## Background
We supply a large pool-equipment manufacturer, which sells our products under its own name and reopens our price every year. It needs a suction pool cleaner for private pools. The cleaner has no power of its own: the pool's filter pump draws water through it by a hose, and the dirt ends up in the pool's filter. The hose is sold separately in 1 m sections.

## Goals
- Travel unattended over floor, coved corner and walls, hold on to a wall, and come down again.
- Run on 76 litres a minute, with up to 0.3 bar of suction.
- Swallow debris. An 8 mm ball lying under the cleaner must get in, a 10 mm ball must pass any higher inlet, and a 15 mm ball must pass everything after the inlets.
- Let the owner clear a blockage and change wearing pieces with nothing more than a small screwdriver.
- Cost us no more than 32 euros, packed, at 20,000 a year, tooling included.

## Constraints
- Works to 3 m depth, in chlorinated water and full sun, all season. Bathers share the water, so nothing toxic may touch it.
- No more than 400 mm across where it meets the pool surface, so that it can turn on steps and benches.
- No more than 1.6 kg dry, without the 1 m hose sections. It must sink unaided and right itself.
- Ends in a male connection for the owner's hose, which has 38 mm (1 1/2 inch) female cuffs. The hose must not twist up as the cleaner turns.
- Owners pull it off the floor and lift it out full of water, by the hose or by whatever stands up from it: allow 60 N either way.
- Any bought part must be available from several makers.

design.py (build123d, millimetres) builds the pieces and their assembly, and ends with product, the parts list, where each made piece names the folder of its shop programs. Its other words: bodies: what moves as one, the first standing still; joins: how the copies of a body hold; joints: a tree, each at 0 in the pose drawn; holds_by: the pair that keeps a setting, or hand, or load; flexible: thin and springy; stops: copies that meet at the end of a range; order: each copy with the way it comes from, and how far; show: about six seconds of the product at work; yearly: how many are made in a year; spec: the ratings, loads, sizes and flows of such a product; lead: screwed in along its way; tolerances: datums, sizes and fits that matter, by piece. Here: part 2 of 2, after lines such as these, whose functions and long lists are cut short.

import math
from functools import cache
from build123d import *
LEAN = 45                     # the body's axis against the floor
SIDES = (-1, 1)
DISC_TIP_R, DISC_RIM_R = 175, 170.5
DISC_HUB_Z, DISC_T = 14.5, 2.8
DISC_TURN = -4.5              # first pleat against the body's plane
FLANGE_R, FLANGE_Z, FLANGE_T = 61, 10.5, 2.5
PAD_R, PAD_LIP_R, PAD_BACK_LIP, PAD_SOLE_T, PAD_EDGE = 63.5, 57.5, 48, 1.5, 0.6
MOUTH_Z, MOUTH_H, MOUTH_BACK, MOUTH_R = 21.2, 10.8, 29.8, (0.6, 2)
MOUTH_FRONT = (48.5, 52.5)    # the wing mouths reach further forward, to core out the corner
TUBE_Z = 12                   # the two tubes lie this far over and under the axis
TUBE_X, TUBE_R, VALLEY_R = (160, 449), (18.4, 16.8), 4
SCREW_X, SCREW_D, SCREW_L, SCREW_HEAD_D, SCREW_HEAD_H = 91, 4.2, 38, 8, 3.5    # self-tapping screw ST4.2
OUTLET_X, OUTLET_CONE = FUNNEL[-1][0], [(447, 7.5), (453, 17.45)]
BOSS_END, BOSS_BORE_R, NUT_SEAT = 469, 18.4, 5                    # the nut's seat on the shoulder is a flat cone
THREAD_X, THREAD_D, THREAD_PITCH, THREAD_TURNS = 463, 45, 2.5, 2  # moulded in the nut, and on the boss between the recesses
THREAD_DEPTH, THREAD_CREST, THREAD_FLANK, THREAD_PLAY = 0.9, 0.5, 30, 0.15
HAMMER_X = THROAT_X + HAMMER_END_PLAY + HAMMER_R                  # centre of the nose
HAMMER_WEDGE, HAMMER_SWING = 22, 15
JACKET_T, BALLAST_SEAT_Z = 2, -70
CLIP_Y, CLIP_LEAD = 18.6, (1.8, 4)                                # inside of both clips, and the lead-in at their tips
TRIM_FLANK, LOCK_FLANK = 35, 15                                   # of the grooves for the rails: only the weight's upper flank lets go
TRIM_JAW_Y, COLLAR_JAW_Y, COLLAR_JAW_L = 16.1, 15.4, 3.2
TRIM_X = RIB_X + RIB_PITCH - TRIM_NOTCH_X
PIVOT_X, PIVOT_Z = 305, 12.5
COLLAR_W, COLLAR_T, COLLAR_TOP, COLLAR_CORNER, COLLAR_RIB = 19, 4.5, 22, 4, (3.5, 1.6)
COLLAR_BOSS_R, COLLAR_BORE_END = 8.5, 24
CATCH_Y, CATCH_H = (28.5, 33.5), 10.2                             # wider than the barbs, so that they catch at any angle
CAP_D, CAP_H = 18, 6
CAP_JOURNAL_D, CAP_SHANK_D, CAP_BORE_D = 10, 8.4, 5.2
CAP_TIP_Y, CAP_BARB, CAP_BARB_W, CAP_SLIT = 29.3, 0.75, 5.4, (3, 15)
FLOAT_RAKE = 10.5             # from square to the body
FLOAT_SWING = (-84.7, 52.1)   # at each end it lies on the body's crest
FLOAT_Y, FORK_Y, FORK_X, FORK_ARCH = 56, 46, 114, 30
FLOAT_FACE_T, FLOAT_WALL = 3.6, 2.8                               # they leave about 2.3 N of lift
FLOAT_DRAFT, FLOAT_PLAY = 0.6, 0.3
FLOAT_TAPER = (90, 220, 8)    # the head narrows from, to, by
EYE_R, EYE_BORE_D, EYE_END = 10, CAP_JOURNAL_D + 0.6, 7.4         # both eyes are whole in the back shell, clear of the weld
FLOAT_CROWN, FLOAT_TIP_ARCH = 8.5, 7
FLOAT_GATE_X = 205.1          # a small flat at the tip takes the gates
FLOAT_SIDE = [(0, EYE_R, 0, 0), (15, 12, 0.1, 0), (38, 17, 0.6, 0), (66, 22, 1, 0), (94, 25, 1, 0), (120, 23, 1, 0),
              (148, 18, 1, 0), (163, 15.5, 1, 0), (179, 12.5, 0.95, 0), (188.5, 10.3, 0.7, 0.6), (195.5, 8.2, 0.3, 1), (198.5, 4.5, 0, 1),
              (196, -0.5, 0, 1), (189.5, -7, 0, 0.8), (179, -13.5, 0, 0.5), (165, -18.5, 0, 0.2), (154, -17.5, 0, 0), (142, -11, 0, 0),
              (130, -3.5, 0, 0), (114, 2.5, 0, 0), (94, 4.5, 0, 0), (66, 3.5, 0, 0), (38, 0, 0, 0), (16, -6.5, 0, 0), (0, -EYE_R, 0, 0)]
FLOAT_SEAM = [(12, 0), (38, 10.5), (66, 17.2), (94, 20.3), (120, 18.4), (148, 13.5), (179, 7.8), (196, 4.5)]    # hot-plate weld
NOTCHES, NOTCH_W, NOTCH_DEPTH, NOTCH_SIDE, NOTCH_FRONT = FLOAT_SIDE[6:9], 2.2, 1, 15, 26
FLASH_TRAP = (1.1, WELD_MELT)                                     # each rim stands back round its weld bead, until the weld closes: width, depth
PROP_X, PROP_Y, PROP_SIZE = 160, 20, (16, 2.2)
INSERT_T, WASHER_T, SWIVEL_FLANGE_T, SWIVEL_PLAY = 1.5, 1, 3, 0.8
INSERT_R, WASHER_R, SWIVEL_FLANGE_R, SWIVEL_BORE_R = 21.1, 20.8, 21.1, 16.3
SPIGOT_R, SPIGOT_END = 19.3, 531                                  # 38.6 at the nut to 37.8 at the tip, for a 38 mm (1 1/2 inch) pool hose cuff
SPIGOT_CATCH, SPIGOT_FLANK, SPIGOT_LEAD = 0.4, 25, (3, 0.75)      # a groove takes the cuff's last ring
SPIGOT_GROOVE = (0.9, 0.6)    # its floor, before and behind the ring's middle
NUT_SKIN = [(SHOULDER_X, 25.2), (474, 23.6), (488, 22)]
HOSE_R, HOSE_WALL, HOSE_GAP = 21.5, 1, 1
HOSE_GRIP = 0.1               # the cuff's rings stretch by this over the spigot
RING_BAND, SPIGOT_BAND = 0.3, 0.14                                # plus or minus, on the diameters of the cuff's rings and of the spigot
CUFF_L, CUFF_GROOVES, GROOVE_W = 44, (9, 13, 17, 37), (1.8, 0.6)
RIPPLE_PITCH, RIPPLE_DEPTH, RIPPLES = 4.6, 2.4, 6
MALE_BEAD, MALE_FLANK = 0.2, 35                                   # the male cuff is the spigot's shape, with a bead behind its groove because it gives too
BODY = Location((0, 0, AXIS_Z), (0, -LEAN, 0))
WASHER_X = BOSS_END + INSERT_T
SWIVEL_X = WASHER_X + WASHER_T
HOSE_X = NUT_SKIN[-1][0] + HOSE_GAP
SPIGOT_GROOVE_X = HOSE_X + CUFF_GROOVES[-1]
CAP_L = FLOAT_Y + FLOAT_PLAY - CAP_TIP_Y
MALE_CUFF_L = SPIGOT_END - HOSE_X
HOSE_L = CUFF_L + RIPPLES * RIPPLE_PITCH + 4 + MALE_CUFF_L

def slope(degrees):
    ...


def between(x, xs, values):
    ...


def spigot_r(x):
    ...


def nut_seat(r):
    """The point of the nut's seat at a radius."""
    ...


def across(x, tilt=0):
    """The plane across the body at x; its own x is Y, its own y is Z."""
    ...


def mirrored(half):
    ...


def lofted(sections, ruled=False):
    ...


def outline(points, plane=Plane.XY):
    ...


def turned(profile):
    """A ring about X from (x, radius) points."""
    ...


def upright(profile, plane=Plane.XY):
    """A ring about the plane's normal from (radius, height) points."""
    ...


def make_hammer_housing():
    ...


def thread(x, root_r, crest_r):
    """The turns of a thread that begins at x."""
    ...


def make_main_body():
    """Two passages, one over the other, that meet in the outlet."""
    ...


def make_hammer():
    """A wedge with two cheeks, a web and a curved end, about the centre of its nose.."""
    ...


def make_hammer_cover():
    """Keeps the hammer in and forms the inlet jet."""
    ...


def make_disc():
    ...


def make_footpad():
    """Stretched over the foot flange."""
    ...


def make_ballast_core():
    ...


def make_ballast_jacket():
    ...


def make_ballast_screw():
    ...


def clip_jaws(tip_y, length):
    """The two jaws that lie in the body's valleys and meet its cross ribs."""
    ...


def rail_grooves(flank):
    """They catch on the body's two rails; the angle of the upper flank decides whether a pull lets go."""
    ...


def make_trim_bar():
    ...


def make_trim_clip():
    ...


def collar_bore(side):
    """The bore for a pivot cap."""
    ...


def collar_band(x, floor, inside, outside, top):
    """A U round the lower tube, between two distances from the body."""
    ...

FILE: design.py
def make_float_collar():
    """Clips round the body from below and carries the float's two pivots."""
    floor = -TUBE_Z - between(PIVOT_X - COLLAR_W / 2, TUBE_X, TUBE_R)
    with BuildPart() as part:
        for width, inside, outside, top in ((COLLAR_W, 0, COLLAR_T, COLLAR_TOP), (COLLAR_RIB[0], 1, COLLAR_T + COLLAR_RIB[1], PIVOT_Z)):
            draft = width / 2 * slope(1)
            for side in SIDES:
                add(lofted([collar_band(0, floor, inside, outside, top), collar_band(side * width / 2, floor, inside + draft, outside - draft, top - draft)], ruled=True))
        with BuildSketch(Plane.YZ):                         # lead-in
            Polygon(*mirrored([(CLIP_Y - CLIP_LEAD[0], COLLAR_TOP - 2 * CLIP_LEAD[1]), (CLIP_Y + 2 * CLIP_LEAD[0], COLLAR_TOP + CLIP_LEAD[1])]), align=None)
        extrude(amount=COLLAR_W, both=True, taper=-1, mode=Mode.SUBTRACT)
        add(clip_jaws(COLLAR_JAW_Y, COLLAR_JAW_L))
        add(rail_grooves(LOCK_FLANK), mode=Mode.SUBTRACT)
        for side in SIDES:
            add(upright([(0, CLIP_Y + 2), (COLLAR_BOSS_R + 0.3, CLIP_Y + 2), (COLLAR_BOSS_R, FORK_Y - FLOAT_PLAY), (0, FORK_Y - FLOAT_PLAY)],
                        Plane((0, 0, PIVOT_Z), z_dir=(0, side, 0))))
            add(collar_bore(side), mode=Mode.SUBTRACT)
        with BuildSketch(Plane.YZ):
            with Locations(*[(side * sum(CATCH_Y) / 2, PIVOT_Z) for side in SIDES]):
                Rectangle(CATCH_Y[1] - CATCH_Y[0], CATCH_H)
        extrude(amount=COLLAR_W, both=True, taper=-1, mode=Mode.SUBTRACT)
    return part.part


def cap_hollow():
    with BuildPart() as part:
        add(upright([(0, -CAP_L - 1), (CAP_BORE_D / 2, -CAP_L - 1), (CAP_BORE_D / 2 - 0.3, CAP_H - 3.5), (1, CAP_H - 2.3), (0, CAP_H - 2.3)]))
        with BuildSketch(Plane.XZ):
            Polygon(*mirrored([(CAP_SLIT[0] / 2, -CAP_L - 1), (CAP_SLIT[0] / 2 - 0.4, CAP_SLIT[1] - CAP_L)]), align=None)
        extrude(amount=CAP_SHANK_D / 2 + 1.5, both=True)
    return part.part


def make_pivot_cap():
    """A domed pin: the float's leg turns on its journal, and its split tip snaps into the collar."""
    r, barb_z = CAP_SHANK_D / 2, CATCH_Y[1] - 0.3 - CAP_TIP_Y - CAP_L
    journal = FLOAT_Y - FORK_Y + 2 * FLOAT_PLAY
    with BuildPart() as part:
        add(upright([(0, -CAP_L), (r - 0.6, -CAP_L), (r + CAP_BARB, barb_z - 1), (r + CAP_BARB, barb_z), (0, barb_z)]))
        Box(2 * CAP_D, CAP_BARB_W, 4 * CAP_L, mode=Mode.INTERSECT)
        with BuildSketch(Plane.XZ):
            with BuildLine():
                Polyline((0, CAP_H), (0, -CAP_L), (r - 0.7, -CAP_L), (r, 1.5 - CAP_L), (r, -journal), (CAP_JOURNAL_D / 2 - 0.3, -journal),
                         (CAP_JOURNAL_D / 2, 0.5 - journal), (CAP_JOURNAL_D / 2, 0), (CAP_D / 2, 0.1), (CAP_D / 2, 1.7))
                TangentArc((0, CAP_H), (CAP_D / 2, 1.7), tangent=(1, 0))
            make_face()
        revolve(axis=Axis.Z)
        add(cap_hollow(), mode=Mode.SUBTRACT)
    return part.part


@cache
def float_form(inset):
    """The float without its fork, crowned across its front and arched at its tip."""
    sections = []
    for y in (-FLOAT_Y - 2, 0, FLOAT_Y + 2):
        share = 1 - (y / FLOAT_Y) ** 2
        points = [Vector(x + arch * share * FLOAT_TIP_ARCH, y, z + crown * share * FLOAT_CROWN) for x, z, crown, arch in FLOAT_SIDE]
        stations = [0]
        for a, b in zip(FLOAT_SIDE, FLOAT_SIDE[1:]):
            stations.append(stations[-1] + math.dist(a[:2], b[:2]))
        ways = [Vector(1, 0, 0), Vector(-1, 0, 0)]
        side = Edge.make_spline(points, ways, parameters=stations, scale=False)
        if inset:
            points = [p + side.tangent_at(p).cross(Vector(0, -inset, 0)) for p in points]
            side = Edge.make_spline(points, ways, parameters=stations, scale=False)
        eye = Edge.make_three_point_arc(points[-1], (inset - EYE_R, y, 0), points[0])
        sections.append(Face(Wire([side, eye])))
    return lofted(sections)


def float_half_width(x):
    start, end, taper = FLOAT_TAPER
    return FLOAT_Y - taper * (max(x - start, 0) / (end - start)) ** 2


def float_plan(way, inset=0):
    """The forked outline, with draft toward the front (1) or the back (-1)."""
    start, end, taper = FLOAT_TAPER
    sections = []
    for z in (-25, 40):
        shrink = inset + way * (z - 10) * slope(FLOAT_DRAFT) + 0.1
        out, fork, arch = FLOAT_Y - shrink, FORK_Y + shrink, FORK_X - FORK_ARCH
        with BuildSketch(Plane.XY.offset(z)) as plan:
            with BuildLine():
                for side in SIDES:
                    Polyline((arch, side * fork), (-20, side * fork), (-20, side * out), (start, side * out))
                    Bezier((start, side * out), ((start + end) / 2, side * out), (end, side * (out - taper)))
                    Bezier((arch, side * fork), (arch + 0.55 * FORK_ARCH, side * fork), (FORK_X + shrink, 0.55 * side * fork), (FORK_X + shrink, 0))
                Line((end, taper - out), (end, out - taper))
            make_face()
        sections.append(plan.sketch.faces()[0])
    return lofted(sections, ruled=True)


def float_side(way, past=0, reach=70):
    """All that lies in front of the weld seam (1) or behind it (-1), and so far past it."""
    seam = [(x, z - way * past) for x, z in FLOAT_SEAM]
    first, last = seam[0], seam[-1]
    with BuildPart() as part:
        with BuildSketch(Plane.XZ):
            with BuildLine():
                Spline(*seam, tangents=((1, 0), (1, 0)))
                Polyline(last, (250, last[1]), (250, way * reach), (-50, way * reach), (-50, first[1]), first)
            make_face()
        extrude(amount=FLOAT_Y + 40, both=True)
    return part.part


def float_notches(side):
    """Three nicks across a front edge."""
    cutters = []
    for x, z, crown, _ in NOTCHES:
        front = lambda y: z + crown * FLOAT_CROWN * (1 - (y / FLOAT_Y) ** 2)
        edge = float_half_width(x) - 0.2
        tip, half_way, low = edge - NOTCH_FRONT, edge - NOTCH_FRONT / 2, front(edge) - NOTCH_SIDE
        nick = [(FLOAT_Y + 3, low), (edge - NOTCH_DEPTH * 0.6, low + 1), (edge - NOTCH_DEPTH, front(edge) - NOTCH_DEPTH * 0.7),
                (half_way, front(half_way) - NOTCH_DEPTH * 0.8), (tip, front(tip) - 0.3), (tip - 1, front(tip) + 2), (FLOAT_Y + 3, front(tip) + 2)]
        cutters.append(Solid.extrude(outline([(side * y, h) for y, h in nick], across(x - NOTCH_W / 2)), (NOTCH_W, 0, 0)))
    return cutters


def float_props(way):
    """Two ribs prop the head against the water's pressure."""
    with BuildPart() as part:
        with BuildSketch(Plane.XY.offset(FLOAT_SEAM[-3][1] - 2 - 3 * way)):
            with Locations(*[(PROP_X, side * PROP_Y) for side in SIDES]):
                Rectangle(*PROP_SIZE)
        extrude(amount=way * 40, taper=-FLOAT_DRAFT)
        add(float_form(FLOAT_FACE_T / 2), mode=Mode.INTERSECT)
        add(float_side(way), mode=Mode.INTERSECT)
    return part.part


def leg_end(x, way):
    """A plane across the legs, with draft for that shell's core."""
    return Plane((x, 0, 0), z_dir=(1, 0, -way * slope(1)))


@cache
def weld_land(way):
    """The bead on the rim that meets the hot plate, and is melted down."""
    with BuildPart() as part:
        add(float_form(FLASH_TRAP[0]))
        add(float_plan(way, FLASH_TRAP[0]), mode=Mode.INTERSECT)
        split(bisect_by=leg_end(EYE_END + 1.4, way), keep=Keep.TOP)
        add(float_side(way), mode=Mode.INTERSECT)
    return part.part


def eye_crowns():
    """The front halves of the two eyes."""
    with BuildPart() as part:
        with BuildSketch(Plane.XZ):
            Circle(EYE_R - 0.05)
            Polygon((0, 0), (EYE_END, 0), (EYE_END - 0.2, EYE_R + 0.6), (0, EYE_R - 0.05), align=None)
            Polygon((-20, -1), (EYE_END, -1), (EYE_END, 20), (-20, 20), align=None, mode=Mode.INTERSECT)
        extrude(amount=FLOAT_Y, both=True)
        add(float_plan(1, 0.3), mode=Mode.INTERSECT)
    return part.part


def float_eyes():
    return Solid.make_cylinder(EYE_BORE_D / 2, 2 * FLOAT_Y + 4, Plane.XZ.offset(-FLOAT_Y - 2))


@cache
def float_room(way):
    """The sealed air room, which runs down both legs to the eyes."""
    with BuildPart() as part:
        add(float_form(FLOAT_FACE_T))
        add(float_plan(way, FLOAT_WALL), mode=Mode.INTERSECT)
        split(bisect_by=leg_end(EYE_END + 0.3 + FLOAT_WALL, way), keep=Keep.TOP)
    return part.part


@cache
def float_blank(way):
    """The outside of the float, before its nicks."""
    with BuildPart() as part:
        add(float_form(0))
        add(float_plan(way), mode=Mode.INTERSECT)
        split(bisect_by=Plane((FLOAT_GATE_X, 0, FLOAT_SEAM[-1][1]), z_dir=(1, 0, way * slope(1))), keep=Keep.BOTTOM)
        if way > 0:
            split(bisect_by=leg_end(EYE_END + 0.3, way), keep=Keep.TOP)
    return part.part


@cache
def float_skin(way):
    with BuildPart() as part:
        add(float_blank(way))
        for side in SIDES:
            add(float_notches(side), mode=Mode.SUBTRACT)
    return part.part


def float_shell(way):
    with BuildPart() as part:
        add(float_skin(way))
        add(float_side(way, -FLASH_TRAP[1]), mode=Mode.INTERSECT)
        add(weld_land(way))
        add(float_room(way), mode=Mode.SUBTRACT)
        add(float_props(way))
        if way < 0:
            add(eye_crowns())
            add(float_eyes(), mode=Mode.SUBTRACT)
    return part.part


@cache
def make_float_front():
    return float_shell(1)


@cache
def make_float_back():
    return float_shell(-1)


# ================================================================ swivel and hose
def make_swivel_insert():
    """The wear face of the swivel, seated in the outlet.."""
    start = OUTLET_X + 0.6
    with BuildPart() as part:
        add(turned([(start + 2.5, SWIVEL_BORE_R + 0.15), (start, SWIVEL_BORE_R + 0.9), (start, BOSS_BORE_R - 0.5), (start + 0.6, BOSS_BORE_R - 0.3), (BOSS_END, BOSS_BORE_R - 0.15),
                    (BOSS_END, INSERT_R), (WASHER_X, INSERT_R), (WASHER_X, SWIVEL_BORE_R)]))
    return part.part


def make_slip_washer():
    with BuildPart() as part:
        with BuildSketch(across(WASHER_X)):
            Circle(WASHER_R)
            Circle(SWIVEL_BORE_R, mode=Mode.SUBTRACT)
        extrude(amount=WASHER_T)
    return part.part


def make_hose_swivel():
    """The cuff's last ring drops into the groove, where it lies unstretched and so cannot creep loose.."""
    collar, ring = SWIVEL_X + SWIVEL_FLANGE_T, SPIGOT_GROOVE_X
    lead, flank, floor = SPIGOT_END - SPIGOT_LEAD[0], SPIGOT_CATCH / slope(SPIGOT_FLANK), spigot_r(ring) - SPIGOT_CATCH
    start, end = ring - SPIGOT_GROOVE[0], ring + SPIGOT_GROOVE[1]
    groove = [(start - flank, spigot_r(start - flank)), (start, floor), (end, floor), (end + flank, spigot_r(end + flank))]
    with BuildPart() as part:
        add(turned([(SWIVEL_X, SWIVEL_BORE_R + 0.4), (SWIVEL_X, SWIVEL_FLANGE_R), (collar, SWIVEL_FLANGE_R), (collar, spigot_r(collar)), *groove,
                    (lead, spigot_r(lead)), (SPIGOT_END, spigot_r(lead) - SPIGOT_LEAD[1]), (SPIGOT_END, SWIVEL_BORE_R - 0.2)]))
        fillet([edge for edge in part.edges().filter_by(GeomType.CIRCLE) if abs(edge.arc_center.X - collar) < 0.01 and edge.radius < SWIVEL_FLANGE_R - 0.1], 0.3)
    return part.part


def make_swivel_nut():
    """Tightens on the body's shoulder and shuts in the insert, the washer and the swivel's flange, with end play; suction closes the stack."""
    lip, thread_end = SWIVEL_X + SWIVEL_FLANGE_T + SWIVEL_PLAY, BOSS_END + 0.3
    rim, end, root_r = nut_seat(NUT_SKIN[0][1]), NUT_SKIN[-1][0], THREAD_D / 2 + THREAD_PLAY
    lag = THREAD_CREST + (THREAD_DEPTH - THREAD_PLAY) * slope(THREAD_FLANK) + 0.02      # its thread bears under that of the boss
    with BuildPart() as part:
        with BuildSketch():
            with BuildLine():
                ThreePointArc(rim, *NUT_SKIN[1:])
                Polyline(NUT_SKIN[-1], (end, spigot_r(end) + 0.2), (lip + 0.15, spigot_r(lip) + 0.27), (lip, spigot_r(lip) + 0.42),
                         (lip, SWIVEL_FLANGE_R + 0.25), (thread_end + 0.6, SWIVEL_FLANGE_R + 0.32), (thread_end, root_r - 0.05),
                         nut_seat(root_r + 0.08), rim)
            make_face()
        revolve(axis=Axis.X)
        add(thread(THREAD_X - lag, root_r, root_r - THREAD_DEPTH))
    return part.part


def male_cuff(start):
    """Its outside as (x, radius): the next section's last ring rides over the bead and drops into the groove.."""
    ring, lead = SPIGOT_GROOVE_X, SPIGOT_END - SPIGOT_LEAD[0]
    floor, bead = spigot_r(ring) - SPIGOT_CATCH, spigot_r(ring) + MALE_BEAD
    ramp = ring - SPIGOT_GROOVE[0] - SPIGOT_CATCH / slope(SPIGOT_FLANK)
    crest = ring + SPIGOT_GROOVE[1] + (bead - floor) / slope(MALE_FLANK)
    points = [(HOSE_X, SPIGOT_R), (ramp, spigot_r(ramp)), (ring - SPIGOT_GROOVE[0], floor), (ring + SPIGOT_GROOVE[1], floor),
              (crest, bead), (lead, bead), (SPIGOT_END, spigot_r(lead) - SPIGOT_LEAD[1])]
    return [(start + x - HOSE_X, r) for x, r in points]


def hose_skin(past):
    """The outside as (x, radius): a female cuff whose grooves grip the spigot, corrugations, and a male cuff."""
    def groove(x, root, widths):
        return [(x - widths[0] / 2, HOSE_R), (x - widths[1] / 2, root), (x + widths[1] / 2, root), (x + widths[0] / 2, HOSE_R)]

    points = [(-past, HOSE_R)]
    for x in CUFF_GROOVES:
        points += groove(x, spigot_r(HOSE_X + x) + HOSE_WALL - (SPIGOT_CATCH if x == CUFF_GROOVES[-1] else HOSE_GRIP), GROOVE_W)
    for i in range(RIPPLES):
        points += groove(CUFF_L + i * RIPPLE_PITCH, HOSE_R - RIPPLE_DEPTH, (2, 0.8))
    male = HOSE_L - MALE_CUFF_L
    points += [(male - 2, HOSE_R), *male_cuff(male)]
    return points + [(HOSE_L + past, points[-1][1])]


def hose_section(past, floor=0):
    """Half of the hose as if it were solid, with its corrugations rounded."""
    skin = hose_skin(past)
    with BuildSketch() as section:
        Polygon((skin[0][0], floor), (skin[-1][0], floor), *skin[::-1], align=None)
        fillet([v for v in section.vertices() if CUFF_L - 2 < v.X < HOSE_L - 1 and v.Y > HOSE_R - 0.01], HOSE_WALL + 0.1)
    return section.sketch


def make_hose():
    section = hose_section(5, -5)
    with BuildPart() as part:
        with BuildSketch():
            add(section)
            add(offset(section, -HOSE_WALL, mode=Mode.PRIVATE), mode=Mode.SUBTRACT)
            Rectangle(HOSE_L, 2 * HOSE_R, align=(Align.MIN, Align.MIN), mode=Mode.INTERSECT)
        revolve(axis=Axis.X)
    return part.part


# ================================================================ assembly
HAMMER = BODY * Location((HAMMER_X, 0, 0), (0, -HAMMER_SWING / 2, 0))
PIVOT = BODY * Location((PIVOT_X, 0, PIVOT_Z))
FLOAT = PIVOT * Rot(0, FLOAT_RAKE - 90, 0) * Rot(180, 0, 0)
TRIM = BODY * Pos(TRIM_X, 0, 0)
CAPS = [PIVOT * Location(Plane((0, side * (FLOAT_Y + FLOAT_PLAY), 0), x_dir=(1, 0, 0), z_dir=(0, side, 0))) for side in SIDES]

if __name__ == "__main__":
    pivot_cap = make_pivot_cap()
    assembly = Compound(children=[
        BODY * make_main_body(),  # Main body-1
        BODY * make_hammer_housing(),  # Hammer housing-1
        HAMMER * make_hammer(),  # Hammer-1
        BODY * make_hammer_cover(),  # Hammer cover-1
        Rot(0, 0, DISC_TURN) * make_disc(),  # Disc-1
        Location() * make_footpad(),  # Footpad-1
        BODY * make_ballast_core(),  # Ballast core-1
        BODY * make_ballast_jacket(),  # Ballast jacket-1
        BODY * Location((SCREW_X, 0, BALLAST_SEAT_Z), (180, 0, 0)) * make_ballast_screw(),  # Ballast screw-1
        TRIM * make_trim_bar(),  # Trim weight bar-1
        TRIM * make_trim_clip(),  # Trim weight clip-1
        BODY * Pos(PIVOT_X, 0, 0) * make_float_collar(),  # Float collar-1
        FLOAT * make_float_front(),  # Float front-1
        FLOAT * make_float_back(),  # Float back-1
        *[place * pivot_cap for place in CAPS],  # Pivot cap
        BODY * make_swivel_insert(),  # Swivel insert-1
        BODY * make_slip_washer(),  # Slip washer-1
        BODY * make_hose_swivel(),  # Hose swivel-1
        BODY * make_swivel_nut(),  # Swivel nut-1
        BODY * Pos(HOSE_X, 0, 0) * make_hose(),  # Hose-1
    ])


def on_body(x, y=0, z=0):
    return list((BODY * Pos(x, y, z)).position)


NAVY, GREY = "#232c5e plastic", "#bcbec0 plastic"
UP_BODY = [math.cos(math.radians(LEAN)), 0, math.sin(math.radians(LEAN))]
DOWN_BODY = [-v for v in UP_BODY]
TO_CREST = [-UP_BODY[2], 0, UP_BODY[0]]
TO_BELLY = [-v for v in TO_CREST]
BEATS, FLOAT_SWAY = 24, 45
# Where dirt comes in, and the ball that passes: the throat, the floor under the disc, a wing mouth
INTAKES = [([0, 0, FLANGE_Z], 15), ([0, PAD_R + 6, 5], 8), ([15, -MOUTH_FRONT[1], MOUTH_Z + MOUTH_H / 2], 10)]

product = {
    "name": "Suction pool cleaner",
    "yearly": 20000,
    "pieces": {
        "Main body": {"folder": "main_body", "material": "PP", "finish": GREY},
        "Hammer housing": {"folder": "hammer_housing", "material": "PP", "finish": GREY},
        "Hammer": {"folder": "hammer", "material": "TPU", "finish": NAVY},
        "Hammer cover": {"folder": "hammer_cover", "material": "PP", "finish": GREY},
        "Disc": {"folder": "disc", "material": "TPU", "finish": NAVY},
        "Footpad": {"folder": "footpad", "material": "TPU", "finish": NAVY},
        "Ballast core": {"folder": "ballast_core", "material": "stainless steel 316", "finish": "stainless steel"},
        "Ballast jacket": {"folder": "ballast_jacket", "material": "PP", "finish": NAVY},
        "Ballast screw": {"bought": "TAPPING 4.2x38", "material": "stainless steel 316", "finish": "stainless steel"},
        "Trim weight bar": {"folder": "trim_bar", "material": "stainless steel 316", "finish": "stainless steel"},
        "Trim weight clip": {"folder": "trim_clip", "material": "PP", "finish": NAVY},
        "Float collar": {"folder": "float_collar", "material": "PP", "finish": NAVY},
        "Float front": {"folder": "float_front", "material": "HDPE", "finish": NAVY},
        "Float back": {"folder": "float_back", "material": "HDPE", "finish": NAVY},
        "Pivot cap": {"folder": "pivot_cap", "material": "PP", "finish": NAVY},
        "Swivel insert": {"folder": "swivel_insert", "material": "PVC", "finish": "white plastic"},
        "Slip washer": {"folder": "slip_washer", "material": "HDPE", "finish": "white plastic"},
        "Hose swivel": {"folder": "hose_swivel", "material": "PVC", "finish": NAVY},
        "Swivel nut": {"folder": "swivel_nut", "material": "PP", "finish": NAVY},
        "Hose": {"folder": "hose", "material": "LDPE", "finish": NAVY, "flexible": True},
    },
    "bodies": {
        "body": ["Hammer housing-1", "Main body-1"],
        "disc": ["Disc-1"],
        "hammer": ["Hammer-1"],
        "float": ["Float front-1", "Float back-1"],
        "hose": ["Hose swivel-1", "Hose-1"],
    },
    "joins": [
        ["Main body-1", "Hammer housing-1", "weld"],        # hot-plate weld, round the wall and across the web
        ["Hammer cover-1", "Hammer housing-1", "snap"],
        ["Footpad-1", "Hammer housing-1", "snap"],          # its lip is stretched over the flange
        ["Ballast jacket-1", "Ballast core-1", "overmould"],
        ["Trim weight clip-1", "Trim weight bar-1", "overmould"],
        ["Trim weight clip-1", "Main body-1", "snap"],      # a setting: it is pulled off and clipped on at another rib
        ["Float collar-1", "Main body-1", "snap"],
        ["Float front-1", "Float back-1", "weld"],          # hot-plate weld
        ["Pivot cap-1", "Float collar-1", "snap"],
        ["Pivot cap-2", "Float collar-1", "snap"],
        ["Hose-1", "Hose swivel-1", "snap"],                # three rings in the cuff grip the spigot, and the fourth drops into its groove
    ],
    "joints": [
        {"name": "disc", "type": "hinge", "on": "body", "moves": "disc", "at": [0, 0, DISC_HUB_Z + DISC_T / 2], "axis": [0, 0, 1]},
        {"name": "hammer", "type": "hinge", "on": "body", "moves": "hammer", "at": on_body(HAMMER_X), "axis": [0, 1, 0],
         "range": [0, HAMMER_SWING], "holds_by": "load"},            # the water throws it from seat to seat
        {"name": "float", "type": "hinge", "on": "body", "moves": "float", "at": on_body(PIVOT_X, 0, PIVOT_Z), "axis": [0, 1, 0],
         "range": list(FLOAT_SWING), "holds_by": "posed"},          # swings freely: its lift raises it in water, and in air it falls on the crest
        {"name": "swivel", "type": "hinge", "on": "body", "moves": "hose", "at": on_body(SWIVEL_X + 10), "axis": UP_BODY},
    ],
    "stops": [
        {"joint": "hammer", "at": 0, "between": ["Hammer-1", "Hammer housing-1"]},
        {"joint": "hammer", "at": HAMMER_SWING, "between": ["Hammer-1", "Hammer housing-1"]},
        {"joint": "float", "at": FLOAT_SWING[0], "between": ["Float back-1", "Main body-1"]},
        {"joint": "float", "at": FLOAT_SWING[1], "between": ["Float front-1", "Main body-1"]},
    ],
    "order": [
        {"put": ["Hammer housing-1"]},
        {"put": ["Main body-1"], "from": UP_BODY, "travel": 20},
        {"put": ["Hammer-1"], "from": DOWN_BODY, "travel": 180},
        {"put": ["Hammer cover-1"], "from": DOWN_BODY, "travel": 100},
        {"group": "ballast", "steps": [{"put": ["Ballast core-1"]}, {"put": ["Ballast jacket-1"], "from": TO_BELLY, "travel": 40}]},
        {"put": ["@ballast"], "from": TO_BELLY, "travel": 30},
        {"put": ["Ballast screw-1"], "from": TO_BELLY, "travel": 50},
        {"put": ["Swivel insert-1"], "from": UP_BODY, "travel": 30},
        {"put": ["Slip washer-1"], "from": UP_BODY, "travel": 30},
        {"put": ["Hose swivel-1"], "from": UP_BODY, "travel": 30},
        {"put": ["Swivel nut-1"], "from": UP_BODY, "travel": 90, "lead": THREAD_PITCH, "at": on_body(THREAD_X)},
        {"put": ["Disc-1"], "from": [0, 0, -1], "travel": 40},
        {"put": ["Footpad-1"], "from": [0, 0, -1], "travel": 30},
        {"put": ["Float collar-1"], "from": TO_BELLY, "travel": 70},
        {"group": "float", "steps": [{"put": ["Float back-1"]}, {"put": ["Float front-1"], "from": list(Plane(FLOAT).z_dir), "travel": 30}]},
        {"put": ["@float"], "from": list(Plane(FLOAT).x_dir), "travel": 60},
        {"put": ["Pivot cap-1"], "from": [0, -1, 0], "travel": 40},
        {"put": ["Pivot cap-2"], "from": [0, 1, 0], "travel": 40},
        {"group": "trim weight", "steps": [{"put": ["Trim weight bar-1"]}, {"put": ["Trim weight clip-1"], "from": TO_CREST, "travel": 40}]},
        {"put": ["@trim weight"], "from": TO_BELLY, "travel": 60},
        {"put": ["Hose-1"], "from": UP_BODY, "travel": 60},
    ],

    "show": [{"move": {"hammer": HAMMER_SWING * (beat % 2), "disc": 5 * beat, "swivel": 360 * beat / BEATS,
                       "float": round(FLOAT_SWAY * math.sin(2 * math.pi * beat / BEATS), 1)}, "seconds": 0.25, "steady": True}
             for beat in range(1, BEATS + 1)],
    # The cuff's fit is held about the drawn sizes, so that its last ring always catches
    "tolerances": {"Hose": {"features": [{"at": [x, 0, 0], "size": [-RING_BAND, RING_BAND]} for x in CUFF_GROOVES]},
                   "Hose swivel": {"features": [{"at": [HOSE_X + CUFF_GROOVES[0], 0, 0], "d": 2 * spigot_r(HOSE_X + CUFF_GROOVES[0]), "size": [-SPIGOT_BAND, SPIGOT_BAND]}]}},
    # No supply, motor, board or cable: the pool's own pump does the work, with 76 litres a minute.
    "spec": {
        "grams": 1400,
        "size": [None, 2 * DISC_TIP_R, None],
        "use": "outdoor, under water in a swimming pool",
        "depth_m": 3,
        # The 0.3 bar is suction
        "flows": [{"of": "water", "bar": 0.3, "in": way_in, "out": on_body(HOSE_X + HOSE_L - 3), "bore": ball} for way_in, ball in INTAKES],
        # Pulled off the pool's floor and lifted out full of water, by its hose or by its float
        "loads": [{"on": "Hose swivel-1", "newtons": 60, "way": UP_BODY}, {"on": "Hose-1", "newtons": 60, "way": UP_BODY},
                  {"on": "Float back-1", "newtons": 60, "way": list(Plane(FLOAT).x_dir), "at": list((FLOAT * Pos(FORK_X, 0, 10)).position)}],
    },
}
